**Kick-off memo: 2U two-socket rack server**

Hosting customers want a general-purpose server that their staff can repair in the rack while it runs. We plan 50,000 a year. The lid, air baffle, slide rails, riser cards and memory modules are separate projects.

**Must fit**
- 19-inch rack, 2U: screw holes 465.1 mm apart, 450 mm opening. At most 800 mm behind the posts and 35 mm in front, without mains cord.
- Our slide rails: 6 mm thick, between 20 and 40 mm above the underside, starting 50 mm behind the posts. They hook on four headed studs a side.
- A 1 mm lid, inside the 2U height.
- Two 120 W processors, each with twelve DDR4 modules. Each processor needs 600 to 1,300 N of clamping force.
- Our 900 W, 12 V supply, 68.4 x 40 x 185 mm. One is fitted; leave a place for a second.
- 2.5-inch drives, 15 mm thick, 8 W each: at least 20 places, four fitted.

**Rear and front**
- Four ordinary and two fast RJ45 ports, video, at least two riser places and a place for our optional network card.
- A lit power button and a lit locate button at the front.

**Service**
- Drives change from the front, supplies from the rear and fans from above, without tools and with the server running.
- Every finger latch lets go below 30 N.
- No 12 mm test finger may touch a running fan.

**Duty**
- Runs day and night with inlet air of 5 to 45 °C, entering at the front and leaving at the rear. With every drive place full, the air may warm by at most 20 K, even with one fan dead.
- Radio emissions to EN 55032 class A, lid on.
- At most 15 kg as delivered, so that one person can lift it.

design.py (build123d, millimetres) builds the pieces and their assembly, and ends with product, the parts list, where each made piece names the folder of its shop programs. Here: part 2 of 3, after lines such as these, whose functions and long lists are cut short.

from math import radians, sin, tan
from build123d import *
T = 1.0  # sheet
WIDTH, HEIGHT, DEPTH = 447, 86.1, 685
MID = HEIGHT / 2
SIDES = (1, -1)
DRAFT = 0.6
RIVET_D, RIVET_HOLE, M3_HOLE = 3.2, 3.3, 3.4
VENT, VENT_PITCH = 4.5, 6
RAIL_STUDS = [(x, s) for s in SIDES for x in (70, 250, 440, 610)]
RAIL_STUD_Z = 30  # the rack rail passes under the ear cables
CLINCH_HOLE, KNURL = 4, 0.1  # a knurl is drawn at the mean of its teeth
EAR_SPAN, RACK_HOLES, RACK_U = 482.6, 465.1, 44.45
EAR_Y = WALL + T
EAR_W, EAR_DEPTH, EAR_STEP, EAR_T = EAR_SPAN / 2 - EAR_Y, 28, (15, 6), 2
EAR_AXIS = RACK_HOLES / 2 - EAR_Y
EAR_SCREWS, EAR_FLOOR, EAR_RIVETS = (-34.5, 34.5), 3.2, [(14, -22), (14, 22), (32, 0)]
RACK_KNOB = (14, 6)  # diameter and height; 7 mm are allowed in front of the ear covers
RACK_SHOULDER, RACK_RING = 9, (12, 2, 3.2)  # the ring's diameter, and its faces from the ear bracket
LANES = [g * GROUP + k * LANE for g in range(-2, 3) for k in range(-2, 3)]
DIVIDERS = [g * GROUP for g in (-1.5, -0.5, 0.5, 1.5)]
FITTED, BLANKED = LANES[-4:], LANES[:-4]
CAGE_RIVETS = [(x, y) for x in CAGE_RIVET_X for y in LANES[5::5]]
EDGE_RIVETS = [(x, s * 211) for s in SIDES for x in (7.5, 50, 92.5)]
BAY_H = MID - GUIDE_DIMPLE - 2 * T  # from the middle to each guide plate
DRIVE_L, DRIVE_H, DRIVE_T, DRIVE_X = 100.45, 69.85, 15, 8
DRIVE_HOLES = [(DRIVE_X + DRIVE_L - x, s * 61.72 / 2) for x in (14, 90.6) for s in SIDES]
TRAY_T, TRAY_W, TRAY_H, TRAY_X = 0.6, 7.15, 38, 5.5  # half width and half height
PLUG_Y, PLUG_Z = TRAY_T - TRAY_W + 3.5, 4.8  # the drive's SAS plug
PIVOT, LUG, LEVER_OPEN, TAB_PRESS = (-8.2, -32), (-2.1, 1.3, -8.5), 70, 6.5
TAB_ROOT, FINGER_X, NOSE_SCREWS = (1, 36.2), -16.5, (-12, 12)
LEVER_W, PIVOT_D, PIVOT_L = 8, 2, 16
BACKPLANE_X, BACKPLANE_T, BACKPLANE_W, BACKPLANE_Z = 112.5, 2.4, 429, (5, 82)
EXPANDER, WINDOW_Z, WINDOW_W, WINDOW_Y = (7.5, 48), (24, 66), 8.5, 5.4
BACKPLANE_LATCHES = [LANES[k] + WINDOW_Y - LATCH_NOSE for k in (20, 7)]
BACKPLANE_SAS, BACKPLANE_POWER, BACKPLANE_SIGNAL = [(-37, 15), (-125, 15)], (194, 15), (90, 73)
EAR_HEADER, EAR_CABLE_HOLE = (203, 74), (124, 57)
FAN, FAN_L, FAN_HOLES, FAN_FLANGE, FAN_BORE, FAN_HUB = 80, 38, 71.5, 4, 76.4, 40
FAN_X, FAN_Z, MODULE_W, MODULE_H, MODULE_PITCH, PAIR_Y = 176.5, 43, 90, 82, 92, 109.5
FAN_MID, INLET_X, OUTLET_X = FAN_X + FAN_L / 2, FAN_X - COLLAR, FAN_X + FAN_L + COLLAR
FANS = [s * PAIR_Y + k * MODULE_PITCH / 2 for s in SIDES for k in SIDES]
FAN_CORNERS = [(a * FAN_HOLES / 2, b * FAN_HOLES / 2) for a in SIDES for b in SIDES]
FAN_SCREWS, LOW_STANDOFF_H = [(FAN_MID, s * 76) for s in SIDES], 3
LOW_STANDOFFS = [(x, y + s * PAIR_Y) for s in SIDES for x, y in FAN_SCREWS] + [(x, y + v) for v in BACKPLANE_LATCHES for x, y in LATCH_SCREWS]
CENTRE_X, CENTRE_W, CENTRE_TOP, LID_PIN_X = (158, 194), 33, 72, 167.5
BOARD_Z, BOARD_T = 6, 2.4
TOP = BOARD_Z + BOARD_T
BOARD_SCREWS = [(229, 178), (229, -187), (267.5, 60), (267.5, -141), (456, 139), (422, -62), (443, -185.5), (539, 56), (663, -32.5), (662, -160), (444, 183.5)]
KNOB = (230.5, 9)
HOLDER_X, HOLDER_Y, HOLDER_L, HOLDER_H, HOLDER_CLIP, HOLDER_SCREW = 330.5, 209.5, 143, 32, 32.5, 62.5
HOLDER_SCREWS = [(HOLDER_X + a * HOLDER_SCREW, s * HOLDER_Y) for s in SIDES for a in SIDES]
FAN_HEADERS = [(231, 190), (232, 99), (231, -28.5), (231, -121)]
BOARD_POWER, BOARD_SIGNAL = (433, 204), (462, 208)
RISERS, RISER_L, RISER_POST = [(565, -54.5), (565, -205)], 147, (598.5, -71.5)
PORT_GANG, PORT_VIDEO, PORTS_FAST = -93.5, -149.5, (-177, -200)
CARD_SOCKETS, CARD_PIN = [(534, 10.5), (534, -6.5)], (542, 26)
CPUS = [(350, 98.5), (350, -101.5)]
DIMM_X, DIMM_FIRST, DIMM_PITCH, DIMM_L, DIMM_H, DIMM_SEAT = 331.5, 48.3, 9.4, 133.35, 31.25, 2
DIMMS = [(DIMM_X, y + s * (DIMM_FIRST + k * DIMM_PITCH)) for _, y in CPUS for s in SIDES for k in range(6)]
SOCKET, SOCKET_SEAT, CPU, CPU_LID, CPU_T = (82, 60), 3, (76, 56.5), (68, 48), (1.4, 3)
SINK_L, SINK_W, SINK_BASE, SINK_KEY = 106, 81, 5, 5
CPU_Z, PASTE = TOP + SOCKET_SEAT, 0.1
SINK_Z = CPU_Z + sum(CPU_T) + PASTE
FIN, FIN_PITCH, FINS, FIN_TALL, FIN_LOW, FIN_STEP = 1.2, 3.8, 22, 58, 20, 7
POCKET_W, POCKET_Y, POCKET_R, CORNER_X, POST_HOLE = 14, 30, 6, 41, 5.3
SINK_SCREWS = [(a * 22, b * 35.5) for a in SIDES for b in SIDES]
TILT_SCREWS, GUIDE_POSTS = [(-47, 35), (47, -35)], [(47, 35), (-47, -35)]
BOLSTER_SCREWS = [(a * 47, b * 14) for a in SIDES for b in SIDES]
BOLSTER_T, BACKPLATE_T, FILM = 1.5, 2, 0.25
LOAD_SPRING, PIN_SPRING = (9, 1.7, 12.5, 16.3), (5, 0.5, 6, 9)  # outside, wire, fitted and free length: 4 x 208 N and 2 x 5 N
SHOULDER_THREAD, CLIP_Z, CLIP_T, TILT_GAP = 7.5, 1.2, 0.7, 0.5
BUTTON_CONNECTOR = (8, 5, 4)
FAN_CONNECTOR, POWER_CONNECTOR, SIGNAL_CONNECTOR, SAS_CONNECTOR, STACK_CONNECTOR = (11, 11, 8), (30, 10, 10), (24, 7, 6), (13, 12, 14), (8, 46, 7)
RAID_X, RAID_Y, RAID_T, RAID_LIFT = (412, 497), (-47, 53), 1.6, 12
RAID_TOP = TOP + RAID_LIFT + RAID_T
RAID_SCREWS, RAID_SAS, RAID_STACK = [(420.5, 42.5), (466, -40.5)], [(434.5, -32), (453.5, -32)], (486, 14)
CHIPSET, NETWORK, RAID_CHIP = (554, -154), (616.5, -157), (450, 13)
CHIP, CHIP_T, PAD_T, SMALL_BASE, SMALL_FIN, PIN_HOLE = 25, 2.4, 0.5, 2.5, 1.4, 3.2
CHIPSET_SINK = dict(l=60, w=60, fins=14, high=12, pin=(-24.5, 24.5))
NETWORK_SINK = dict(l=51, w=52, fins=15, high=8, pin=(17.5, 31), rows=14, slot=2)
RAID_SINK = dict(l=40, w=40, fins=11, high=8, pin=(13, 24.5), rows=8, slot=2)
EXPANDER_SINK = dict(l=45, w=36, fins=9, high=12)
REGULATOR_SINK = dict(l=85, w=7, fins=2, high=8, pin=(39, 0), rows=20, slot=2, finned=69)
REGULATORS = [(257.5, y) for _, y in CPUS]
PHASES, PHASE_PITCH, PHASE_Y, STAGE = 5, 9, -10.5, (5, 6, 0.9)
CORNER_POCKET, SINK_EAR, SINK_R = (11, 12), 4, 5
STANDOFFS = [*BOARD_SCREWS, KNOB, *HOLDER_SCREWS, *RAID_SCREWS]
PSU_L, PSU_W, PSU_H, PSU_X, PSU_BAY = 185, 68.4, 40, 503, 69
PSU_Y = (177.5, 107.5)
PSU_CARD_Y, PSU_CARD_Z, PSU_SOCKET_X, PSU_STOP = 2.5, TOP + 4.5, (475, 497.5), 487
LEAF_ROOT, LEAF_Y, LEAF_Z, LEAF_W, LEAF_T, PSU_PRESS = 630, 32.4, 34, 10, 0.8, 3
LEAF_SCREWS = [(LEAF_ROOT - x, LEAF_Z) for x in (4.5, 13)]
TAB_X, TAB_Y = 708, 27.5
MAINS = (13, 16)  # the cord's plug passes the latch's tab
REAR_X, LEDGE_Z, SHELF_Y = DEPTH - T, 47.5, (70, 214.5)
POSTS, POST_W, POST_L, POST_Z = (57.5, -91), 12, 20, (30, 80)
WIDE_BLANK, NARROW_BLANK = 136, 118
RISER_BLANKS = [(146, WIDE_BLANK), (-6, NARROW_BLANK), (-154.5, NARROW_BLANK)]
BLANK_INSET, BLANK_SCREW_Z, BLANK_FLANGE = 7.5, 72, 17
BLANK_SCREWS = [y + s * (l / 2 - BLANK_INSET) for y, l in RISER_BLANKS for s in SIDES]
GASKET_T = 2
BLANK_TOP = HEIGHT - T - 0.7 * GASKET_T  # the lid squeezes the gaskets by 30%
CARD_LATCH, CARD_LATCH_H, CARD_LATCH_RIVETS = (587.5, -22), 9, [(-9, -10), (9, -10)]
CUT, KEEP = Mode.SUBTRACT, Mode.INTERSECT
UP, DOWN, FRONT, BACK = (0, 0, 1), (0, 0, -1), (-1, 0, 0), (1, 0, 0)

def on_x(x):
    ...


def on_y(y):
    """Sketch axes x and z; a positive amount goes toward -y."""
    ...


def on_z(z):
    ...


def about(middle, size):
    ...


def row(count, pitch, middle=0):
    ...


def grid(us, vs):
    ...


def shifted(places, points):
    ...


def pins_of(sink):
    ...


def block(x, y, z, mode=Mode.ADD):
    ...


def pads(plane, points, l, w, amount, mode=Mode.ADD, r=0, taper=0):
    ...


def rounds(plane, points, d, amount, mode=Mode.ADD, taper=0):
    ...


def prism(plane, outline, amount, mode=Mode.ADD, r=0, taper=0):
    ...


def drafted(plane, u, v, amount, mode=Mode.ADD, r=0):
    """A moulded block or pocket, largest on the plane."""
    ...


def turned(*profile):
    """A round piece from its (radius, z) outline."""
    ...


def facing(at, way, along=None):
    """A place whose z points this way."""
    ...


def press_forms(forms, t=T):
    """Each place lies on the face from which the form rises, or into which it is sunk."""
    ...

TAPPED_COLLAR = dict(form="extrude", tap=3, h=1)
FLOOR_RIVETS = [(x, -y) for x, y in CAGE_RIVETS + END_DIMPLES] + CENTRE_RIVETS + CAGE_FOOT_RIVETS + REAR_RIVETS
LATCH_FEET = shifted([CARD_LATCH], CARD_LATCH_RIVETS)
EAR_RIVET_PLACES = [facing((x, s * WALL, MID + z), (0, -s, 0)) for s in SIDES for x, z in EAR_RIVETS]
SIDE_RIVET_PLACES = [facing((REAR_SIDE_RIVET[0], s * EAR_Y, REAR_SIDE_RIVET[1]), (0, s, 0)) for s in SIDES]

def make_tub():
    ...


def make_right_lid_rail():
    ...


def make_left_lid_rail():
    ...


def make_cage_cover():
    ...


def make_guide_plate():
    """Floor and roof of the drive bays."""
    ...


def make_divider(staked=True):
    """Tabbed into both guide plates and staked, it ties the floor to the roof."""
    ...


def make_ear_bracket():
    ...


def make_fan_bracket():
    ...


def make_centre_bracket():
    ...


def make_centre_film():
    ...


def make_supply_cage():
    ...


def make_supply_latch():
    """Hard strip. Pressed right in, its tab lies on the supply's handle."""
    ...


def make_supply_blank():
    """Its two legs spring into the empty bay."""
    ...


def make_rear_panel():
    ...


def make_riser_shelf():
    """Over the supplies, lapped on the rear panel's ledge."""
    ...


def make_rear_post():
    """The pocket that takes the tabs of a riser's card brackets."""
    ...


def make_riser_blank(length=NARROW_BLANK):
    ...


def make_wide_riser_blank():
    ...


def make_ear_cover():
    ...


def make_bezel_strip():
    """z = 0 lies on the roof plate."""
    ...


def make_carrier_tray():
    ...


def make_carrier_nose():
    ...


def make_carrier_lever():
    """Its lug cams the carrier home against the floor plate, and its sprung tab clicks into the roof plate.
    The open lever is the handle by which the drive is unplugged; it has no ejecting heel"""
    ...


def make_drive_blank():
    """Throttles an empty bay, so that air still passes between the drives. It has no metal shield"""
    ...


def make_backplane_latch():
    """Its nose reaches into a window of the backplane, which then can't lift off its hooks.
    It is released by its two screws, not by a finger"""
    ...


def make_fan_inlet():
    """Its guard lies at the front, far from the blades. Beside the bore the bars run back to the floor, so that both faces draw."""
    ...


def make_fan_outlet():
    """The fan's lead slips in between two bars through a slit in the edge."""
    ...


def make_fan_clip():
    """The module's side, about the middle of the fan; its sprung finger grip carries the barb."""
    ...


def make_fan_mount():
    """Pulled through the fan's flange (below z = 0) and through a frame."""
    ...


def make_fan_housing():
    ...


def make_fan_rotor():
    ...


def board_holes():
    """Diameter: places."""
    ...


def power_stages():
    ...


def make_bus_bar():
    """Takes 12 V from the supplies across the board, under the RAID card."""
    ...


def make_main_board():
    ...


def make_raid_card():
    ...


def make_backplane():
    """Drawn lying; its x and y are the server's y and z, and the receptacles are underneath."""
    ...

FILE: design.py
# ---------------------------------------------------------------- processor stack, about the socket
def make_processor_sink():
    top = SINK_BASE + FIN_TALL
    with BuildPart() as sink:
        block(about(0, SINK_L), about(0, SINK_W), (0, SINK_BASE))
        pads(on_z(SINK_BASE), [(0, y) for y in row(FINS, FIN_PITCH)], SINK_L, FIN, FIN_TALL)
        block((FIN_STEP, SINK_L), about(0, SINK_W), (SINK_BASE + FIN_LOW, top), CUT)
        pads(on_z(SINK_BASE), [(x, (POCKET_Y + 15) * y / abs(y)) for x, y in SINK_SCREWS], POCKET_W, 30, FIN_TALL, CUT, r=POCKET_R)
        pads(on_z(SINK_BASE), [(a * (CORNER_X + 15), b * (POCKET_Y + 15)) for a in SIDES for b in SIDES], 30, 30, FIN_TALL, CUT, r=POCKET_R)
        prism(Plane.XY, [(SINK_L / 2, -SINK_W / 2), (SINK_L / 2, SINK_KEY - SINK_W / 2), (SINK_L / 2 - SINK_KEY, -SINK_W / 2)], SINK_BASE, CUT)  # marks pin 1
        rounds(Plane.XY, SINK_SCREWS + GUIDE_POSTS + TILT_SCREWS, POST_HOLE, SINK_BASE, CUT)
    return sink.part


def make_sink_label():
    a, b, w = FIN_STEP + 0.5, SINK_L / 2 - 1, 25
    with BuildPart() as label:
        prism(Plane.XY, [(a, -w), (b - SINK_KEY, -w), (b, SINK_KEY - w), (b, w), (a, w)], FILM, r=1)
    return label.part


def socket_plate(t, hole):
    pads(Plane.XY, [(0, 0)], SINK_L, SINK_W + 1, t, r=3)
    if hole:
        rounds(Plane.XY, SINK_SCREWS + TILT_SCREWS + BOLSTER_SCREWS, hole, t, CUT)


def make_bolster():
    """"""
    with BuildPart() as plate:
        socket_plate(BOLSTER_T, M3_HOLE)
        pads(Plane.XY, [(0, 0)], SOCKET[0] + 1, SOCKET[1] + 1, BOLSTER_T, CUT, r=1)
        rounds(Plane.XY, GUIDE_POSTS, CLINCH_HOLE, BOLSTER_T, CUT)
    return plate.part


BACKPLATE_FORMS = [(TAPPED_COLLAR, [facing((x, y, 0), DOWN) for x, y in SINK_SCREWS + TILT_SCREWS + BOLSTER_SCREWS])]


def make_backplate():
    """"""
    with BuildPart() as plate:
        socket_plate(BACKPLATE_T, None)
        pads(Plane.XY, [(0, 0)], 30, 22, BACKPLATE_T, CUT, r=3)
        press_forms(BACKPLATE_FORMS, BACKPLATE_T)
    return plate.part


def make_insulator():
    """"""
    with BuildPart() as film:
        socket_plate(FILM, M3_HOLE)
        pads(Plane.XY, [(0, 0)], 30, 22, FILM, CUT, r=3)
    return film.part


def make_processor_carrier():
    """Lies on the processor's rim and finds the guide posts."""
    with BuildPart() as carrier:
        pads(Plane.XY, [(0, 0)], SOCKET[0] + 1, SOCKET[1] + 1, 1.6, r=2)
        pads(Plane.XY, [(x * 0.94, y * 0.9) for x, y in GUIDE_POSTS], 16, 16, 1.6, r=2)
        pads(Plane.XY, grid((-38.5, 38.5), (-18, 18)), 1.6, 12, CPU_T[1] - 0.1)
        pads(Plane.XY, [(0, 0)], CPU_LID[0] + 0.3, CPU_LID[1] + 0.3, 1.6, CUT)
        rounds(Plane.XY, GUIDE_POSTS, POST_HOLE, 1.6, CUT)
    return carrier.part


def make_socket():
    with BuildPart() as socket:
        pads(Plane.XY, [(0, 0)], *SOCKET, SOCKET_SEAT + 1.2, r=1.5)
        pads(on_z(SOCKET_SEAT), [(0, 0)], CPU[0] + 0.2, CPU[1] + 0.2, 2, CUT)
    return socket.part


def make_processor():
    with BuildPart() as processor:
        pads(Plane.XY, [(0, 0)], *CPU, CPU_T[0])
        pads(Plane.XY, [(0, 0)], *CPU_LID, sum(CPU_T), r=2)
    return processor.part


# ---------------------------------------------------------------- memory
DIMM_NOTCH = 14.6  # DIMM: latch notch above the card's edge


def make_memory_blank():
    """DIMM outline, 133.35 x 31.25, under a cap that fills the slot's pitch."""
    with BuildPart() as blank:
        block(about(0, DIMM_L), about(0, 1.4), (0, DIMM_H - 1))
        pads(on_y(1), [(s * DIMM_L / 2, DIMM_NOTCH + 1.5) for s in SIDES], 4.2, 3, 2, CUT)
        pads(on_y(1), [(5.6, 0)], 1.5, 8, 2, CUT)  # key
        for s in SIDES:
            drafted(Plane.XZ, about(0, 124), (DIMM_H - 2, DIMM_H - 0.4), s * 3.9)
            pads(Plane.XZ, [(a * 57, DIMM_H - 0.5) for a in SIDES], 8, 1, s * 2.5)  # thumb pads
    return blank.part


def make_memory_socket():
    end, notch = DIMM_L / 2, DIMM_SEAT + DIMM_NOTCH
    with BuildPart() as socket:
        block(about(0, 142), about(0, 6.5), (0, 2))
        block(about(0, DIMM_L + 1.6), about(0, 6.5), (0, 5.5))
        pads(Plane.XY, [(s * (end - 2), 0) for s in SIDES], 5.6, 6.5, 13)
        block(about(0, DIMM_L + 0.2), about(0, 1.5), (DIMM_SEAT, 14), CUT)
        block(about(5.6, 1.3), about(0, 2), (0, 5.5))
        for s in SIDES:  # end latches
            latch = [(2, 1), (3.5, 1), (3.5, 19), (5.5, 22), (5.5, 23.5), (0.3, 23.5), (0.3, notch + 2.8), (-0.6, notch + 1.5), (-0.6, notch + 0.1), (2, notch + 0.1)]
            prism(on_y(2.5), [(s * (end + x), z) for x, z in latch], 5)
    return socket.part


# ---------------------------------------------------------------- small sinks, extruded along x
def sink_section(w, fins, high, pin=(0, 0), **_):
    half = pin[1] + SINK_EAR if pin[1] > w / 2 else w / 2
    with BuildSketch() as section:
        Rectangle(2 * half, SMALL_BASE, align=(Align.CENTER, Align.MIN))
        with Locations(*[(y, 0) for y in row(fins, (w - SMALL_FIN) / (fins - 1))]):
            Rectangle(SMALL_FIN, SMALL_BASE + high, align=(Align.CENTER, Align.MIN))
    return section.sketch


def cross_cuts(sink):
    return row(sink["rows"] - 1, (sink.get("finned", sink["l"]) + sink["slot"]) / sink["rows"])


def make_small_sink(sink):
    l, w, high = sink["l"], sink["w"], sink["high"]
    with BuildPart() as piece:
        extrude(on_x(-l / 2) * sink_section(**sink), amount=l)
        if "rows" in sink:  # cross-cut into pins
            pads(on_z(SMALL_BASE), [(x, 0) for x in cross_cuts(sink)], sink["slot"], w, high, CUT)
        if "finned" in sink:  # a bare tab at each end
            pads(on_z(SMALL_BASE), grid(about(0, l), [0]), l - sink["finned"], w, high, CUT)
        elif "rows" in sink:  # an ear on each side
            for x, y in pins_of(sink):
                for a in SIDES:
                    pads(Plane.XY, [(x + a * (SINK_EAR + l), (w / 2 + 10) * y / abs(y))], 2 * l, 20, SMALL_BASE, CUT, r=SINK_R)
        elif "pin" in sink:
            pads(on_z(SMALL_BASE), grid(about(0, l), about(0, w)), 2 * CORNER_POCKET[0], 2 * CORNER_POCKET[1], high, CUT, r=SINK_R)
            rounds(Plane.XY, [(-x, y) for x, y in pins_of(sink)], PIN_HOLE, SMALL_BASE, CUT)
        if "pin" in sink:
            rounds(Plane.XY, pins_of(sink), PIN_HOLE, SMALL_BASE, CUT)
    return piece.part


def make_chipset_sink():
    return make_small_sink(CHIPSET_SINK)


def make_network_sink():
    return make_small_sink(NETWORK_SINK)


def make_raid_sink():
    return make_small_sink(RAID_SINK)


def make_expander_sink():
    return make_small_sink(EXPANDER_SINK)


def make_regulator_sink():
    return make_small_sink(REGULATOR_SINK)


def make_slab(l, w, h, r=0):
    with BuildPart() as slab:
        pads(Plane.XY, [(0, 0)], l, w, h, r=r)
    return slab.part


def make_thermal_pad():
    return make_slab(CHIP - 1, CHIP - 1, PAD_T, 1)


def make_spring(outside, wire, length, _free):
    """The room that its coils take when fitted"""
    return turned((outside / 2 - wire, 0), (outside / 2, 0), (outside / 2, length), (outside / 2 - wire, length))


def make_load_spring():
    return make_spring(*LOAD_SPRING)


def make_pin_spring():
    return make_spring(*PIN_SPRING)


# ---------------------------------------------------------------- other mouldings
def holder_windows(mode):
    pads(Plane.XY, [(s * HOLDER_CLIP, -0.9) for s in SIDES], 15, 7.8, HOLDER_H - 1.6, mode, taper=DRAFT)

def make_cable_holder():
    """A channel along the wall, which lies at +y."""
    with BuildPart() as holder:
        block(about(0, HOLDER_L - 1), about(0, 10), (0, 1.6))
        drafted(Plane.XY, about(0, HOLDER_L), (-6.2, -4.1), HOLDER_H)
        drafted(Plane.XY, about(0, HOLDER_L), (4.7, 6.7), HOLDER_H - 6)
        pads(on_z(HOLDER_H - 1.6), [(s * HOLDER_CLIP, -1.3) for s in SIDES], 14, 7.6, 1.6)
        holder_windows(CUT)
        rounds(Plane.XY, [(s * HOLDER_SCREW, 0) for s in SIDES], M3_HOLE, 1.6, CUT)
    return holder.part


def make_card_guide():
    """The network card slides on its two pads."""
    with BuildPart() as guide:
        prism(Plane.XY, [(584, 60.5), (584, 16), (610, -12), (610, -23), (669, -23), (669, 60.5)], 1.5, r=2)
        pads(on_z(1.5), [(594, 37), (652, 12)], 9, 38, 0.8, r=1)
        pads(Plane.XY, [(611, 48), (640, 48)], 14, 19, 1.5, CUT, r=1.5)
        pads(Plane.XY, grid((622.5, 637.5), row(3, 15.7, 7)), 9.5, 9.5, 1.5, CUT, r=1)
    return guide.part


def make_card_latch():
    with BuildPart() as latch:
        block(about(0, 28), (-16, 0), (0, 2))  # under the main board
        prism(on_x(-15.5), [(-2.2, 0), (0.2, 0), (0.4, CARD_LATCH_H), (-2, CARD_LATCH_H)], 31)  # leans, so that both faces draw
        prism(on_z(CARD_LATCH_H), [(-15.5, -2), (15.5, -2), (15.5, 5), (13, 7.5), (-13, 7.5), (-15.5, 5)], 2.4)
        rounds(Plane.XY, CARD_LATCH_RIVETS, RIVET_HOLE, 2, CUT)
    return latch.part


def make_supply_tab():
    """Moulded over the end of the supply's latch."""
    with BuildPart() as tab:
        for s in SIDES:
            drafted(on_z(LEAF_Z), (TAB_X, TAB_X + 14), about(TAB_Y, 6.4), s * 6.5, r=1.5)
        add(make_supply_latch(), mode=CUT)
    return tab.part


# ---------------------------------------------------------------- bought parts
def make_screw(d, length, head, k, shoulder=None):
    """Cross-recessed; shoulder is (diameter, length) above the thread, grooved for an E-clip, and z = 0 seats on the work."""
    r, z = (shoulder[0] / 2, shoulder[1]) if shoulder else (d / 2, 0)
    shank = [(0, -length), (d / 2 - 0.3, -length), (d / 2, 0.3 - length), (d / 2, 0)]
    if shoulder:
        shank += [(r, 0), (r, CLIP_Z), (2, CLIP_Z), (2, CLIP_Z + CLIP_T + 0.04), (r, CLIP_Z + CLIP_T + 0.04), (r, z)]
    with BuildPart() as screw:
        add(turned(*shank, (head / 2, z), (head / 2, z + 0.55 * k), (0.32 * head, z + k), (0, z + k)))
        for l, w in ((0.5 * head, 0.7), (0.7, 0.5 * head)):
            pads(on_z(z + k), [(0, 0)], l, w, -0.6 * k, CUT)
    return screw.part


def make_e_clip():
    """Open toward -y."""
    with BuildPart() as clip:
        add(turned((2, 0), (4.5, 0), (4.5, CLIP_T), (2, CLIP_T)))
        block(about(0, 3.3), (-5, 0), (0, CLIP_T), CUT)
    return clip.part


def make_rivet(grip):
    """Countersunk blind rivet, as set."""
    r, sink = RIVET_D / 2, 1.2 * tan(radians(30))
    return turned((0, -0.8), (0.9, -0.8), (0.9, 0), (r + 1.25, 0), (r + 0.05, -sink), (r, -sink), (r, -grip), (2.2, -grip), (2.3, -grip - 0.9), (1.7, -grip - 1.8), (0, -grip - 1.8))

def make_clinch_pin(sheet, collar, length):
    """z = 0 is the sheet's near face."""
    r = (CLINCH_HOLE + KNURL) / 2
    return turned((0, -sheet), (r, -sheet), (r, 0), (collar / 2, 0), (collar / 2, 1), (2.5, 1), (2.5, length - 1), (1.5, length), (0, length))


def make_rail_stud():
    r = (CLINCH_HOLE + KNURL) / 2
    return turned((0, -T), (r, -T), (r, 0), (2.8, 0), (2.8, 2), (4, 2), (4, 3.5), (0, 3.5))


def make_push_pin():
    z = BOARD_T + CHIP_T + PAD_T + SMALL_BASE + PIN_SPRING[2]
    return turned((0, -2.5), (1, -2.5), (2, -0.5), (2, 0), (1.45, 0), (1.45, z), (3.4, z), (3.4, z + 1), (2, z + 2), (0, z + 2))


def make_grommet():
    return turned((2.5, -2.8), (6, -2.8), (6, -T), (4, -T), (4, 0), (6, 0), (6, 1.8), (2.5, 1.8))


def make_lever_pin():
    """Knurled at the end that goes in last."""
    r, knurl = PIVOT_D / 2, (PIVOT_D + KNURL) / 2
    return turned((0, -PIVOT_L), (r - 0.2, -PIVOT_L), (r, 0.4 - PIVOT_L), (r, -1.5), (knurl, -1.5), (knurl, 0), (0, 0))


def make_rack_screw():
    """z = 0 seats on the ear bracket."""
    (d, high), deep, r = RACK_KNOB, EAR_DEPTH - EAR_T, RACK_SHOULDER / 2
    return turned((0, -16), (2.7, -16), (3, -15.7), (3, 0), (r, 0), (r, deep), (d / 2, deep), (d / 2, deep + high), (0, deep + high))


def make_rack_ring():
    """Pushed on to the rack screw behind the ear cover's front, it keeps the screw captive."""
    (d, low, high), r = RACK_RING, (RACK_SHOULDER - KNURL) / 2
    return turned((r, low), (d / 2, low), (d / 2, high), (r, high))


def make_card_standoff():
    with BuildPart() as standoff:
        with BuildSketch():
            RegularPolygon(2.75, 6, major_radius=False)
        extrude(amount=RAID_LIFT)
        rounds(Plane.XY, [(0, 0)], 3, -6)
        rounds(on_z(RAID_LIFT), [(0, 0)], 3, -7, CUT)
    return standoff.part


def make_header(l, w, h):
    with BuildPart() as header:
        pads(Plane.XY, [(0, 0)], l, w, h)
        pads(on_z(2), [(0, 0)], l - 2, w - 2, h, CUT)
    return header.part


def make_plug(l, w, h, body):
    """Seated in the header of the same sizes."""
    with BuildPart() as plug:
        pads(on_z(2), [(0, 0)], l - 2, w - 2, h - 2)
        pads(on_z(h), [(0, 0)], l, w, body, r=1)
        pads(on_z(h + 1), [(0, w / 2)], l / 2, 2.4, 0.6 * body)  # latch
    return plug.part


def make_riser_slot():
    with BuildPart() as slot:
        pads(Plane.XY, [(0, 0)], RISER_L, 7.5, 11)
        for span in ((-71, 14.5), (16.5, 71)):
            block(span, about(0, 1.8), (3, 11), CUT)
    return slot.part


def funnel(plane, l, w, depth, lead):
    pads(plane, [(0, 0)], l, w, depth, CUT)
    pads(plane, [(0, 0)], l + 2 * lead, w + 2 * lead, lead, CUT, taper=45)


def make_drive_receptacle():
    """SAS receptacle, SFF-8482; it stands on z = 0."""
    with BuildPart() as receptacle:
        pads(Plane.XY, [(0, 0)], 43.4, 4.8, 8.5)
        funnel(Plane((0, 0, 8.5), (1, 0, 0), DOWN), 40.3, 1.5, 8.5 - (BACKPLANE_X - DRIVE_X - DRIVE_L), 1.2)
    return receptacle.part


def make_drive():
    rear, y = DRIVE_X + DRIVE_L, TRAY_T - TRAY_W
    with BuildPart() as drive:
        block((DRIVE_X, rear), (y, y + DRIVE_T), about(0, DRIVE_H))
        pads(on_x(rear), [(PLUG_Y, PLUG_Z)], 7.2, 46, -5, CUT)
        pads(on_x(rear), [(PLUG_Y, PLUG_Z)], 1.3, 40, -5)
        rounds(on_y(y), DRIVE_HOLES, 3, -4, CUT)
    return drive.part


def make_supply_socket():
    with BuildPart() as socket:
        block(PSU_SOCKET_X, about(0, 56), (TOP, TOP + 9))
        funnel(Plane((PSU_SOCKET_X[1], 0, PSU_CARD_Z), (0, 1, 0), FRONT), 48.4, 1.8, PSU_SOCKET_X[1] - PSU_STOP, 2)
        pads(on_z(TOP + 9), [(PSU_SOCKET_X[0] + 4, y) for y in row(11, 5)], 8, 1, -1.5, CUT)
    return socket.part


def make_supply():
    """Class I: the inlet's earth pin is bonded inside to the case and to the return fingers of the card edge.
    The tub is earthed through these, the main board's planes and its 18 standoffs, and by the case lying on it."""
    rear, z = PSU_X + PSU_L, T + PSU_H / 2
    with BuildPart() as supply:
        pads(on_x(PSU_X), [(0, z)], PSU_W, PSU_H, PSU_L, r=1)
        chamfer(supply.faces().sort_by(Axis.X)[0].edges(), 0.8)  # leads past a neighbour's barb
        block((PSU_STOP, PSU_X), about(PSU_CARD_Y, 48), about(PSU_CARD_Z, 1.6))
        block((LEAF_ROOT - 19, rear), (LEAF_Y, PSU_W), about(LEAF_Z, LEAF_W + 1), CUT)  # seat and room for the latch
        block((LEAF_ROOT - 1, rear), (LEAF_Y - 6.5, PSU_W), about(LEAF_Z, LEAF_W + 1), CUT)
        rounds(on_y(LEAF_Y), LEAF_SCREWS, 3, 5, CUT)
        pads(on_x(rear), [MAINS], 16.3, 24.25, -17, CUT, r=1)  # C14 inlet
        pads(on_x(rear - 17), shifted([MAINS], [(2, -7), (2, 7)]), 4, 2, 12)
        pads(on_x(rear - 17), shifted([MAINS], [(-2, 0)]), 4, 2, 15)
        pads(on_x(rear), grid(row(6, 5.5, -14), row(5, 5.5, z - 3)), VENT, VENT, -2, CUT)  # fan grille
    return supply.part


def make_supply_handle():
    rear = PSU_X + PSU_L
    with BuildPart() as handle:
        pads(on_z(32), [(rear + 10, -8.5)], 32, 41, 6, r=5)
        pads(on_z(32), [(rear + 7, -8.5)], 26, 31, 6, CUT, r=2)
        block((PSU_X, rear), about(0, PSU_W), (0, PSU_H), CUT)
        pads(on_y(-4.5), [(rear + 23, 35)], 17, 11, 14, r=3)  # strap for the cord
    return handle.part


def make_jacks(count, l, w):
    """Shielded RJ45 jacks, 11.9 x 6.8, with their faces on x = 0."""
    ys = row(count, 14.5)
    with BuildPart() as jacks:
        block((-l, 0), about(0, w), (0, 14))
        pads(on_x(0), [(y, 8.6) for y in ys], 11.9, 6.8, -11, CUT)
        pads(on_x(0), [(y, 4.5) for y in ys], 6.3, 1.6, -11, CUT)
        pads(on_x(0), [(y, 3) for y in ys], 4.06, 3, -11, CUT)
        pads(on_x(-2.4), [(y, 3) for y in ys], 6.3, 3, -8.6, CUT)
    return jacks.part


def make_video_port():
    with BuildPart() as port:
        block((-10, -T), about(0, 31), (0, 12.5))
        prism(on_x(-T), [(-8.2, 10.4), (-7, 2.6), (7, 2.6), (8.2, 10.4)], 6, r=1.5)
    return port.part


def make_card_socket():
    with BuildPart() as socket:
        block((0, 31), about(0, 15), (0, 11))
        pads(on_x(31), [(0, 5.5)], 13, 9, -8, CUT)
    return socket.part


def make_card_pin():
    with BuildPart() as pin:
        pads(Plane.XY, [(0, 0)], 14, 8, 10, r=1)
        rounds(on_x(7), [(0, 6)], 3.2, 24)
        rounds(on_x(31), [(0, 6)], 3.2, 4, taper=15)
    return pin.part


if __name__ == "__main__":
    def at(points, z):
        return [Pos(x, y, z) for x, y in points]

    ears = [Pos(0, s * EAR_Y, MID) * Rot(90 - 90 * s, 0, 0) for s in SIDES]
    carriers, modules = at(grid([0], FITTED), MID), at(grid([0], FANS), FAN_Z)
    backplane = on_x(BACKPLANE_X).location
    behind = on_x(BACKPLANE_X + BACKPLANE_T).location
    supply = Pos(0, PSU_Y[0], 0)
    sas = [facing((x, y + 7, RAID_TOP + 6), (0, -1, 0)) for x, y in RAID_SAS] + [behind * Pos(*p) for p in BACKPLANE_SAS]
    power, signal = [Pos(*BOARD_POWER, TOP), behind * Pos(*BACKPLANE_POWER)], [Pos(*BOARD_SIGNAL, TOP), behind * Pos(*BACKPLANE_SIGNAL)]
    button_ends = [behind * Pos(s * EAR_HEADER[0], EAR_HEADER[1]) for s in SIDES]
    raid_chip_t = CHIP_T + BOARD_T - RAID_T
    chip_tops = [Pos(*CHIPSET, TOP + CHIP_T), Pos(*NETWORK, TOP + CHIP_T), Pos(*RAID_CHIP, RAID_TOP + raid_chip_t), behind * Pos(*EXPANDER, CHIP_T)]
    push_pins = at(board_holes()[PIN_HOLE], BOARD_Z) + at(shifted([RAID_CHIP], pins_of(RAID_SINK)), TOP + RAID_LIFT)
    bolster_top, sink_top = TOP + BOLSTER_T, SINK_Z + SINK_BASE

    def each(piece, places):
        return [place * piece for place in places]

    def inside(outer, inner):
        return [a * b for a in outer for b in inner]

    buttons = inside(ears, [facing((1 - EAR_DEPTH, EAR_AXIS, 0), FRONT)])
    rack_screws = inside(ears, [facing((-EAR_T, EAR_AXIS, s * RACK_U / 2), FRONT) for s in SIDES])
    assembly = Compound(children=[
        Pos() * make_tub(),  # Tub-1
        Pos() * make_left_lid_rail(),  # Left lid rail-1
        Pos() * make_right_lid_rail(),  # Right lid rail-1
        *each(make_rail_stud(), [facing((x, s * EAR_Y, RAIL_STUD_Z), (0, s, 0)) for x, s in RAIL_STUDS]),  # Rail stud
        *each(turned((1.5, 0), (2.1, 0), (2.1, BOARD_Z), (1.5, BOARD_Z)), at(STANDOFFS, 0)),  # Standoff
        *each(turned((1.5, 0), (2.1, 0), (2.1, LOW_STANDOFF_H), (1.5, LOW_STANDOFF_H)), at(LOW_STANDOFFS, 0)),  # Low standoff
        *each(make_grommet(), [facing((EAR_CABLE_HOLE[0], s * EAR_Y, EAR_CABLE_HOLE[1]), (0, s, 0)) for s in SIDES]),  # Grommet
        Pos() * make_cage_cover(),  # Cage cover-1
        *each(make_guide_plate(), [Pos(0, 0, MID - BAY_H), facing((0, 0, MID + BAY_H), DOWN)]),  # Guide plate
        *each(make_divider(), at(grid([0], DIVIDERS), 0)),  # Divider
        *each(make_rivet(2 * T), [facing((x, y, 0), DOWN) for x, y in FLOOR_RIVETS] + SIDE_RIVET_PLACES + at(CAGE_RIVETS + EDGE_RIVETS, HEIGHT)),  # Rivet
        *each(make_rivet(T + EAR_T), EAR_RIVET_PLACES + [facing((x, y, 0), DOWN) for x, y in LATCH_FEET]),  # Long rivet
        Pos(0, 0, MID + BAY_H + T) * make_bezel_strip(),  # Bezel strip-1
        *each(make_ear_bracket(), ears),  # Ear bracket
        *each(make_ear_cover(), ears),  # Ear cover
        *each(make_screw(3, 5, 5.6, 2.4), inside(ears, [facing((-EAR_T - EAR_FLOOR, EAR_AXIS, z), FRONT) for z in EAR_SCREWS])),  # Ear screw
        *each(turned((0, -14), (4, -14), (4, 0), (5, 0), (5, 1), (3, 1), (3, -1.3), (0, -1.3)), buttons),  # Button body
        *each(turned((0, -0.5), (2.9, -0.5), (2.9, 1), (0, 1)), buttons),  # Button lamp
        *each(turned((4, -3.2), (5.5, -3.2), (5.5, -1.2), (4, -1.2)), buttons),  # Button nut
        *each(make_rack_screw(), rack_screws),  # Rack screw
        *each(make_rack_ring(), rack_screws),  # Rack ring
        *each(make_carrier_tray(), carriers),  # Carrier tray
        *each(make_carrier_nose(), carriers),  # Carrier nose
        *each(make_carrier_lever(), carriers),  # Carrier lever
        *each(make_lever_pin(), inside(carriers, [facing((PIVOT[0], PIVOT_L / 2, PIVOT[1]), (0, 1, 0))])),  # Lever pin
        *each(make_screw(2.5, 6, 4.5, 1), inside(carriers, [facing((TRAY_X + TRAY_T, 0, z), BACK) for z in NOSE_SCREWS])),  # Nose screw
        *each(make_drive(), carriers),  # Drive
        *each(make_screw(3, 4, 5.5, 0.8), inside(carriers, [facing((x, -TRAY_W, z), (0, -1, 0)) for x, z in DRIVE_HOLES])),  # Drive screw
        *each(make_drive_blank(), at(grid([0], BLANKED), MID)),  # Drive blank
        backplane * make_backplane(),  # Backplane-1
        *each(make_drive_receptacle(), [facing((BACKPLANE_X, y + PLUG_Y, MID + PLUG_Z), FRONT, UP) for y in LANES]),  # Drive receptacle
        behind * Pos(*EXPANDER) * make_slab(CHIP, CHIP, CHIP_T),  # Expander-1
        chip_tops[3] * Pos(0, 0, PAD_T) * make_expander_sink(),  # Expander sink-1
        *each(make_backplane_latch(), at(grid([0], BACKPLANE_LATCHES), 0)),  # Backplane latch
        *each(make_fan_bracket(), [Pos(0, s * PAIR_Y, 0) for s in SIDES]),  # Fan bracket
        *each(make_screw(3, 4, 5.6, 2.4), at(LOW_STANDOFFS, LOW_STANDOFF_H + T)),  # Bracket screw
        Pos() * make_centre_bracket(),  # Centre bracket-1
        Pos(0, 0, CENTRE_TOP) * make_centre_film(),  # Centre film-1
        Pos(LID_PIN_X, 0, CENTRE_TOP) * make_clinch_pin(T, 9, 12),  # Lid pin-1
        *each(make_fan_housing(), modules),  # Fan housing
        *each(make_fan_rotor(), modules),  # Fan rotor
        *each(make_fan_mount(), inside(modules, [facing((x, y, z), way) for x, way in ((FAN_X, FRONT), (FAN_X + FAN_L, BACK)) for y, z in FAN_CORNERS])),  # Fan mount
        *each(make_fan_inlet(), modules),  # Fan inlet
        *each(make_fan_outlet(), modules),  # Fan outlet
        *each(make_fan_clip(), inside(modules, [Pos(FAN_MID, 0, 0) * Rot(0, 0, a) for a in (0, 180)])),  # Fan clip
        Pos(0, 0, BOARD_Z) * make_main_board(),  # Main board-1
        *each(make_screw(3, 6, 5.6, 2.4), at(BOARD_SCREWS, TOP) + at(RAID_SCREWS, RAID_TOP)),  # Board screw

        *each(make_screw(3, 8, 5.6, 2.4), at(shifted(CPUS, BOLSTER_SCREWS), bolster_top)),  # Bolster screw
        Pos(*KNOB, TOP) * turned((0, -6), (1.5, -6), (1.5, 0), (4.5, 0), (4.5, 7), (7.5, 8), (7.5, 17), (4, 17), (4, 14), (0, 14)),  # Thumb screw-1
        *each(make_socket(), at(CPUS, TOP)),  # Socket
        *each(make_bolster(), at(CPUS, TOP)),  # Bolster
        *each(make_insulator(), at(CPUS, BOARD_Z - FILM)),  # Insulator
        *each(make_backplate(), at(CPUS, BOARD_Z - FILM - BACKPLATE_T)),  # Backplate
        *each(make_clinch_pin(BOLSTER_T, 6, 13), at(shifted(CPUS, GUIDE_POSTS), bolster_top)),  # Guide post
        *each(make_processor(), at(CPUS, CPU_Z)),  # Processor
        *each(make_processor_carrier(), at(CPUS, CPU_Z + CPU_T[0])),  # Processor carrier
        *each(make_slab(CPU_LID[0] - 1, CPU_LID[1] - 1, PASTE, 2), at(CPUS, SINK_Z - PASTE)),  # Thermal film
        *each(make_processor_sink(), at(CPUS, SINK_Z)),  # Processor sink
        *each(make_sink_label(), at(CPUS, sink_top + FIN_LOW)),  # Sink label
        *each(make_load_spring(), at(shifted(CPUS, SINK_SCREWS), sink_top)),  # Load spring
        *each(make_screw(3, SHOULDER_THREAD, 9.5, 2.5, (5, sink_top + LOAD_SPRING[2] - bolster_top)), at(shifted(CPUS, SINK_SCREWS), bolster_top)),  # Sink screw
        *each(make_screw(3, SHOULDER_THREAD, 7.5, 3, (5, sink_top + TILT_GAP - bolster_top)), at(shifted(CPUS, TILT_SCREWS), bolster_top)),  # Corner screw
        *each(make_e_clip(), inside(at(CPUS, bolster_top + CLIP_Z), [Pos(x, y, 0) * Rot(0, 0, 180 * (y < 0)) for x, y in SINK_SCREWS + TILT_SCREWS])),  # Screw clip
        *each(make_memory_socket(), at(DIMMS, TOP)),  # Memory socket
        *each(make_memory_blank(), at(DIMMS, TOP + DIMM_SEAT)),  # Memory blank
        Pos(*CHIPSET, TOP) * make_slab(CHIP, CHIP, CHIP_T),  # Chipset-1
        Pos(*NETWORK, TOP) * make_slab(CHIP, CHIP, CHIP_T),  # Network chip-1
        Pos(*RAID_CHIP, RAID_TOP) * make_slab(CHIP, CHIP, raid_chip_t),  # RAID chip-1
        *each(make_thermal_pad(), chip_tops[:3]),  # Thermal pad
        chip_tops[3] * make_slab(CHIP, CHIP, PAD_T),  # Thermal tape-1
        chip_tops[0] * Pos(0, 0, PAD_T) * make_chipset_sink(),  # Chipset sink-1
        chip_tops[1] * Pos(0, 0, PAD_T) * make_network_sink(),  # Network sink-1
        chip_tops[2] * Pos(0, 0, PAD_T) * make_raid_sink(),  # RAID sink-1
        *each(make_slab(*STAGE), at(power_stages(), TOP)),  # Power stage
        *each(make_slab(6, PHASES * PHASE_PITCH, CHIP_T + PAD_T - STAGE[2]), at(shifted(REGULATORS, [(0, PHASE_Y)]), TOP + STAGE[2])),  # Gap pad
        *each(make_regulator_sink(), inside(at(REGULATORS, TOP + CHIP_T + PAD_T), [Rot(0, 0, 90)])),  # Regulator sink
        Pos(0, 0, TOP) * make_bus_bar(),  # Bus bar-1
        *each(make_push_pin(), push_pins),  # Push pin

        *each(make_pin_spring(), inside(push_pins, [Pos(0, 0, BOARD_T + CHIP_T + PAD_T + SMALL_BASE)])),  # Pin spring
        Pos(0, 0, TOP + RAID_LIFT) * make_raid_card(),  # RAID card-1
        *each(make_card_standoff(), at(RAID_SCREWS, TOP)),  # Card standoff
        Pos(*RAID_STACK, TOP) * make_header(*STACK_CONNECTOR),  # Stack socket-1
        Pos(*RAID_STACK, TOP) * make_plug(*STACK_CONNECTOR, RAID_LIFT - STACK_CONNECTOR[2]),  # Stack plug-1
        *each(make_riser_slot(), at(RISERS, TOP)),  # Riser slot
        Pos(*RISER_POST, TOP) * turned((0, 0), (5, 0), (5, 1), (4.3, 1), (4.3, 8), (3.3, 10), (0, 10)),  # Riser post-1
        *each(make_supply_socket(), [Pos(0, y + PSU_CARD_Y, 0) for y in PSU_Y]),  # Supply socket
        Pos(DEPTH, PORT_GANG, TOP) * make_jacks(4, 18, 60),  # Port gang-1
        *each(make_jacks(1, 25, 18), at(grid([DEPTH], PORTS_FAST), TOP)),  # Fast port
        Pos(DEPTH, PORT_VIDEO, TOP) * make_video_port(),  # Video port-1
        *each(make_card_socket(), at(CARD_SOCKETS, TOP)),  # Card socket
        Pos(*CARD_PIN, TOP) * make_card_pin(),  # Card pin-1
        *each(make_header(*FAN_CONNECTOR), at(FAN_HEADERS, TOP)),  # Fan header
        *each(make_plug(*FAN_CONNECTOR, 6), at(FAN_HEADERS, TOP)),  # Fan plug
        *each(make_header(*POWER_CONNECTOR), power),  # Power header
        *each(make_plug(*POWER_CONNECTOR, 11), power),  # Power plug
        *each(make_header(*SIGNAL_CONNECTOR), signal),  # Signal header
        *each(make_plug(*SIGNAL_CONNECTOR, 5), signal),  # Signal plug
        *each(make_header(*BUTTON_CONNECTOR), button_ends),  # Button header
        *each(make_plug(*BUTTON_CONNECTOR, 2), button_ends),  # Button plug
        *each(make_header(*SAS_CONNECTOR), sas),  # SAS socket
        *each(make_plug(*SAS_CONNECTOR, 16), sas),  # SAS plug
        *each(make_cable_holder(), [Pos(HOLDER_X, s * HOLDER_Y, TOP) * Rot(0, 0, 90 - 90 * s) for s in SIDES]),  # Cable holder
        *each(make_screw(3, 8, 5.6, 2.4), at(HOLDER_SCREWS, TOP + 1.6)),  # Holder screw
        Pos() * make_supply_cage(),  # Supply cage-1
        supply * make_supply(),  # Supply-1
        supply * make_supply_handle(),  # Supply handle-1
        supply * make_supply_latch(),  # Supply latch-1
        supply * make_supply_tab(),  # Supply tab-1
        *each(make_screw(3, 4, 5.5, 0.8), [supply * facing((x, LEAF_Y + LEAF_T, z), (0, 1, 0)) for x, z in LEAF_SCREWS]),  # Latch screw
        Pos(0, PSU_Y[1], 0) * make_supply_blank(),  # Supply blank-1
        Pos() * make_rear_panel(),  # Rear panel-1
        Pos() * make_riser_shelf(),  # Riser shelf-1
        *each(make_rear_post(), at(grid([DEPTH], POSTS), 0)),  # Rear post
        Pos(REAR_X, RISER_BLANKS[0][0], 0) * make_wide_riser_blank(),  # Wide riser blank-1
        *each(make_riser_blank(), [Pos(REAR_X, y, 0) for y, _ in RISER_BLANKS[1:]]),  # Riser blank
        *each(make_screw(3, 4, 5.6, 2.4), [facing((DEPTH + T * (k in (2, 4)), y, BLANK_SCREW_Z), BACK) for k, y in enumerate(BLANK_SCREWS)]),  # Blank screw
        Pos(REAR_X - 7, RISER_BLANKS[0][0], BLANK_TOP) * make_slab(8, WIDE_BLANK - 6, GASKET_T, 1),  # Long gasket-1
        *each(make_slab(8, NARROW_BLANK - 8, GASKET_T, 1), [Pos(REAR_X - 7, y, BLANK_TOP) for y, _ in RISER_BLANKS[1:]]),  # Gasket
        Pos(0, 0, T) * make_card_guide(),  # Card guide-1
        Pos(*CARD_LATCH, T) * make_card_latch(),  # Card latch-1
    ])

    # ------------------------------------------------------------ product
    def made(name, material, finish, **more):
        return {name: {"folder": name.lower().replace(" ", "_"), "material": material, "finish": finish, **more}}

    def bought(name, what, material, finish, grams, **more):
        return {name: {"bought": what, "material": material, "finish": finish, "grams": grams, **more}}

    def thread(d, pitch, start, end, male=True):
        return {"male": male, "d": d, "pitch": pitch, "from": start, "to": end}

    def male(length, d=3, pitch=0.5):
        return [thread(d, pitch, [0, 0, 0], [0, 0, -length])]

    def some(name, first, last=None):
        """Copies 1 to first, or first to last."""
        return [f"{name}-{k}" for k in (range(first, last + 1) if last else range(1, first + 1))]

    def share(name, k, count):
        """The copies that belong to unit k."""
        return some(name, count * (k - 1) + 1, count * k)

    def join(copies, others, how):
        others = [others] * len(copies) if isinstance(others, str) else others
        return [[a, b, how] for a, b in zip(copies, others)]

    def put(copies, way=UP, travel=90, **more):
        return {"put": [copies] if isinstance(copies, str) else copies, **(more or {"from": way, "travel": travel})}

    def group(name, *steps):
        return {"group": name, "steps": list(steps)}

    def cable(d, finish, *points, start="chassis"):
        """Each point is (x, y, z, direction)."""
        return {"d": d, "finish": finish, "through": [["chassis" if k else start, p[:3], p[3]] for k, p in enumerate(points)]}

    def in_holder(s, z):
        return [(x, s * HOLDER_Y, z, FRONT) for x in about(HOLDER_X, HOLDER_L)[::-1]]

    STEEL, ZINC, PLASTIC, BLACK = "galvanised steel DX51D", "zinc steel", "PC-ABS V0", "black plastic"
    LEFT, RIGHT = (0, 1, 0), (0, -1, 0)
    FAN_UNIT, PSU_UNIT, BUTTON_UNIT = "fan 80 x 38 12 V 30 W 120 CFM 750 Pa", "hot-swap supply 900 W, 100-240 V to 12 V 75 A, fused, with fan, C14 inlet and handle", "lit push button 8 mm, momentary, 3.3 V LED"
    drives, fans, cpus = range(1, len(FITTED) + 1), range(1, 5), (1, 2)
    latched = {1: 1, 2: 4, 3: 5, 4: 8}  # the clip of each module that meets a bracket's wall
    pieces = {}
    for name in ("Tub", "Left lid rail", "Right lid rail", "Cage cover", "Guide plate", "Ear bracket", "Carrier tray", "Fan bracket", "Centre bracket",
                 "Supply cage", "Rear panel", "Riser shelf", "Rear post", "Wide riser blank", "Riser blank", "Bolster", "Backplate"):
        pieces |= made(name, STEEL, ZINC)
    for name in ("Bezel strip", "Ear cover", "Carrier nose", "Drive blank", "Fan inlet", "Fan outlet", "Fan clip", "Processor carrier", "Memory blank", "Cable holder", "Card guide"):
        pieces |= made(name, PLASTIC, "#2b2b2d plastic")
    for name in ("Chipset sink", "Network sink", "RAID sink", "Expander sink", "Regulator sink"):
        pieces |= made(name, "aluminium 6063-T6", "black anodised")
    for name in ("Main board", "RAID card", "Backplane"):
        pieces |= made(name, "FR4", "#1f7a55 plastic")
    for name in ("Fan header", "Fan plug", "Stack socket", "Stack plug", "SAS socket", "SAS plug", "Riser slot", "Supply socket", "Drive receptacle"):
        pieces |= bought(name, {"Fan header": "fan header, 4 ways", "Fan plug": "fan plug, 4 ways", "Stack socket": "board-to-board socket, 80 ways", "Stack plug": "board-to-board plug, 80 ways",
                                "SAS socket": "mini SAS HD socket", "SAS plug": "mini SAS HD cable plug", "Riser slot": "card edge socket, 280 ways", "Supply socket": "power card edge socket 100 A",
                                "Drive receptacle": "SAS receptacle SFF-8482"}[name], "LCP", BLACK, 5)
    for entry in (
        made("Divider", STEEL, ZINC, set=True),
        made("Supply blank", STEEL, ZINC, flexible=True),
        made("Carrier lever", "PA66 V0", BLACK),
        made("Backplane latch", PLASTIC, "#27409a plastic"),
        made("Card latch", PLASTIC, "#3f8cf0 plastic"),
        made("Supply latch", "stainless spring steel 301", "stainless steel"),
        made("Supply tab", PLASTIC, "#c8ec6a plastic"),
        made("Fan mount", "silicone", "white plastic"),
        made("Processor sink", "aluminium 6063-T6", "aluminium"),
        made("Sink label", "PC", "#dfe1e6 plastic"),
        made("Centre film", "PC", "#3a3a3a plastic"),
        made("Insulator", "PC", BLACK),
        made("Bus bar", "copper", "black paint"),
        made("Thermal pad", "silicone", "grey plastic"),
        made("Load spring", "spring steel", ZINC),
        made("Pin spring", "spring steel", ZINC),
        {"Standoff": {"bought": "STANDOFF M3x6"}, "Ear screw": {"bought": "ISO7045 M3x5"}, "Screw clip": {"bought": "DIN6799 4"}},
        {"Low standoff": {"bought": "STANDOFF M3x3"}, "Bracket screw": {"bought": "ISO7045 M3x4"}},
        {"Board screw": {"bought": "ISO7045 M3x6"}, "Blank screw": {"bought": "ISO7045 M3x4"}, "Holder screw": {"bought": "ISO7045 M3x8"}, "Bolster screw": {"bought": "ISO7045 M3x8"}},
        bought("Lever pin", "knurled hinge pin 2 x 16", "stainless steel", "stainless steel", 0.4),
        bought("Grommet", "rubber grommet for an 8 mm hole, 8 x 5, 1 mm panel", "rubber", "black rubber", 0.4),
        bought("Rivet", "countersunk blind rivet 3.2 x 5", "mild steel", ZINC, 0.3, set=True),
        bought("Long rivet", "countersunk blind rivet 3.2 x 6", "mild steel", ZINC, 0.4, set=True),
        bought("Rail stud", "self-clinching keyhole stud 5.6 x 3.5, knurled", "mild steel", ZINC, 0.9),
        bought("Lid pin", "self-clinching guide pin 5 x 12, knurled", "stainless steel", "stainless steel", 2.3),
        bought("Guide post", "self-clinching guide pin 5 x 13, knurled", "steel", "blackened steel", 2.2),
        bought("Nose screw", "thread-forming wafer head screw 2.5 x 6", "steel", ZINC, 0.3, threads=male(6, 2.5, -1.1)),
        bought("Drive screw", "wafer head screw M3 x 4, with locking patch", "steel", ZINC, 0.3, threads=male(4)),
        bought("Sink screw", "shoulder screw 5 x 23.5, M3, grooved", "steel", "nickel", 5, threads=male(SHOULDER_THREAD)),
        bought("Corner screw", "shoulder screw 5 x 11.5, M3, grooved", "steel", "nickel", 2, threads=male(SHOULDER_THREAD)),
        bought("Thumb screw", "thumb screw M3 with plastic cap", "steel", "#3f8cf0 plastic", 5, threads=male(6)),
        bought("Card standoff", "hexagon standoff M3 x 12, male-female", "brass", "nickel", 2.5, threads=male(6) + [thread(3, 0.5, [0, 0, RAID_LIFT], [0, 0, RAID_LIFT - 7], False)]),
        bought("Push pin", "heat sink push pin 3 x 14", "PA66", BLACK, 0.2, flexible=True),
        bought("Button body", BUTTON_UNIT, "brass", "nickel", 3, threads=male(10, 8, 0.75)),
        bought("Button lamp", BUTTON_UNIT, "PC", "green clear", 0.1),
        bought("Button nut", BUTTON_UNIT, "brass", "nickel", 0.7, threads=[thread(8, 0.75, [0, 0, -1.2], [0, 0, -3.2], False)]),
        bought("Drive", "2.5 in SAS drive 69.85 x 100.45 x 15, 8 W", "aluminium", "aluminium", 210,
               threads=[thread(3, 0.5, [x, TRAY_T - TRAY_W, z], [x, TRAY_T - TRAY_W + 4, z], False) for x, z in DRIVE_HOLES]),
        bought("Fan housing", FAN_UNIT, "PBT", "#3c3c40 plastic", 110),
        bought("Fan rotor", FAN_UNIT, "PBT", BLACK, 70),
        bought("Socket", "land grid socket, 3647 contacts", "LCP", BLACK, 35),
        bought("Processor", "server processor 120 W", "copper", "nickel", 110),
        bought("Memory socket", "DDR4 DIMM socket, 288 contacts, with end latches", "PA46", BLACK, 9),
        bought("Chipset", "chipset chip 15 W", "epoxy", BLACK, 5),
        bought("Network chip", "network controller chip 9 W", "epoxy", BLACK, 5),
        bought("RAID chip", "RAID controller chip 10 W", "epoxy", BLACK, 6),
        bought("Expander", "SAS expander chip 8 W", "epoxy", BLACK, 5),
        bought("Power stage", "buck power stage chip 5 x 6, 1.5 W", "epoxy", BLACK, 0.1),
        bought("Gap pad", "self-adhesive thermal gap pad 45 x 6 x 2", "silicone", "grey plastic", 1.2),
        bought("Thermal film", "phase-change thermal film 67 x 47 x 0.1", "silicone", "grey plastic", 0.7),
        bought("Thermal tape", "double-sided thermal tape 25 x 25 x 0.5", "acrylic", "white plastic", 0.5),
        bought("Port gang", "shielded RJ45 jack, 4 ports", "brass", "nickel", 18),
        bought("Fast port", "shielded RJ45 jack with magnetics", "brass", "nickel", 8),
        bought("Video port", "D-sub socket DE-15", "PBT", "#3548c8 plastic", 8),
        bought("Card socket", "right-angle backplane connector", "LCP", "#f0eee4 plastic", 8),
        bought("Card pin", "right-angle guide pin module", "zinc", "nickel", 8),
        bought("Riser post", "solder-on guide post 8.6 x 10", "brass", "nickel", 5),
        bought("Power header", "power header, 14 ways", "PA66", "#a9a6a0 plastic", 5),
        bought("Power plug", "power cable plug, 14 ways", "PA66", "#a9a6a0 plastic", 6),
        bought("Signal header", "signal header, 20 ways", "PA66", "#d8d6cc plastic", 2),
        bought("Signal plug", "signal cable plug, 20 ways", "PA66", "#d8d6cc plastic", 2),
        bought("Button header", "low header, 4 ways", "PA66", "#d8d6cc plastic", 0.2),
        bought("Button plug", "low cable plug, 4 ways", "PA66", "#d8d6cc plastic", 0.2),
        bought("Rack screw", "thumb screw M6 x 16, shoulder 9 x 26", "steel", "nickel", 24),
        bought("Rack ring", "self-locking push-on ring 9 x 12 x 1.2", "spring steel", ZINC, 0.5),
        bought("Supply", PSU_UNIT, "steel", ZINC, 850, threads=[thread(3, 0.5, [x, LEAF_Y, z], [x, LEAF_Y - 5, z], False) for x, z in LEAF_SCREWS]),
        bought("Supply handle", PSU_UNIT, "PA66", BLACK, 6),
        bought("Latch screw", "wafer head screw M3 x 4, with locking patch", "steel", ZINC, 0.3, threads=male(4)),
        bought("Long gasket", "fabric-over-foam EMI gasket 8 x 2 x 130", "foam", "#c9bfb6 plastic", 0.4),
        bought("Gasket", "fabric-over-foam EMI gasket 8 x 2 x 110", "foam", "#c9bfb6 plastic", 0.3),
    ):
        pieces |= entry

    bodies, joints, stops, limbs = {"chassis": []}, [], [], []
    for k, y in zip(drives, FITTED):
        bodies[f"carrier {k}"] = [f"{n}-{k}" for n in ("Carrier tray", "Carrier nose", "Lever pin", "Drive")] + share("Nose screw", k, 2) + share("Drive screw", k, 4)
        bodies[f"lever {k}"] = [f"Carrier lever-{k}"]
        limbs.append({"name": f"tab {k}", "of": f"Carrier lever-{k}", "box": [[FINGER_X - 1, -LEVER_W, 32], [TAB_ROOT[0] - 0.1, LEVER_W, 40]], "at": [TAB_ROOT[0], y, MID + TAB_ROOT[1]], "axis": RIGHT, "range": [0, TAB_PRESS]})
        joints += [{"name": f"drive {k}", "type": "slide", "on": "chassis", "moves": f"carrier {k}", "at": [0, y, MID], "axis": FRONT, "range": [0, 125], "comes_out": True, "after": {f"tab {k}": TAB_PRESS, f"lever {k}": LEVER_OPEN}},
                   {"name": f"lever {k}", "type": "hinge", "on": f"carrier {k}", "moves": f"lever {k}", "at": [PIVOT[0], y, MID + PIVOT[1]], "axis": RIGHT, "range": [0, LEVER_OPEN], "after": {f"tab {k}": TAB_PRESS}, "holds_by": "hand"}]
        stops += [{"joint": f"drive {k}", "at": 0, "between": [f"Drive-{k}", f"Drive receptacle-{len(BLANKED) + k}"]}]
        stops += [{"joint": f"lever {k}", "at": a, "between": [f"Carrier lever-{k}", f"Carrier nose-{k}"]} for a in (0, LEVER_OPEN)]
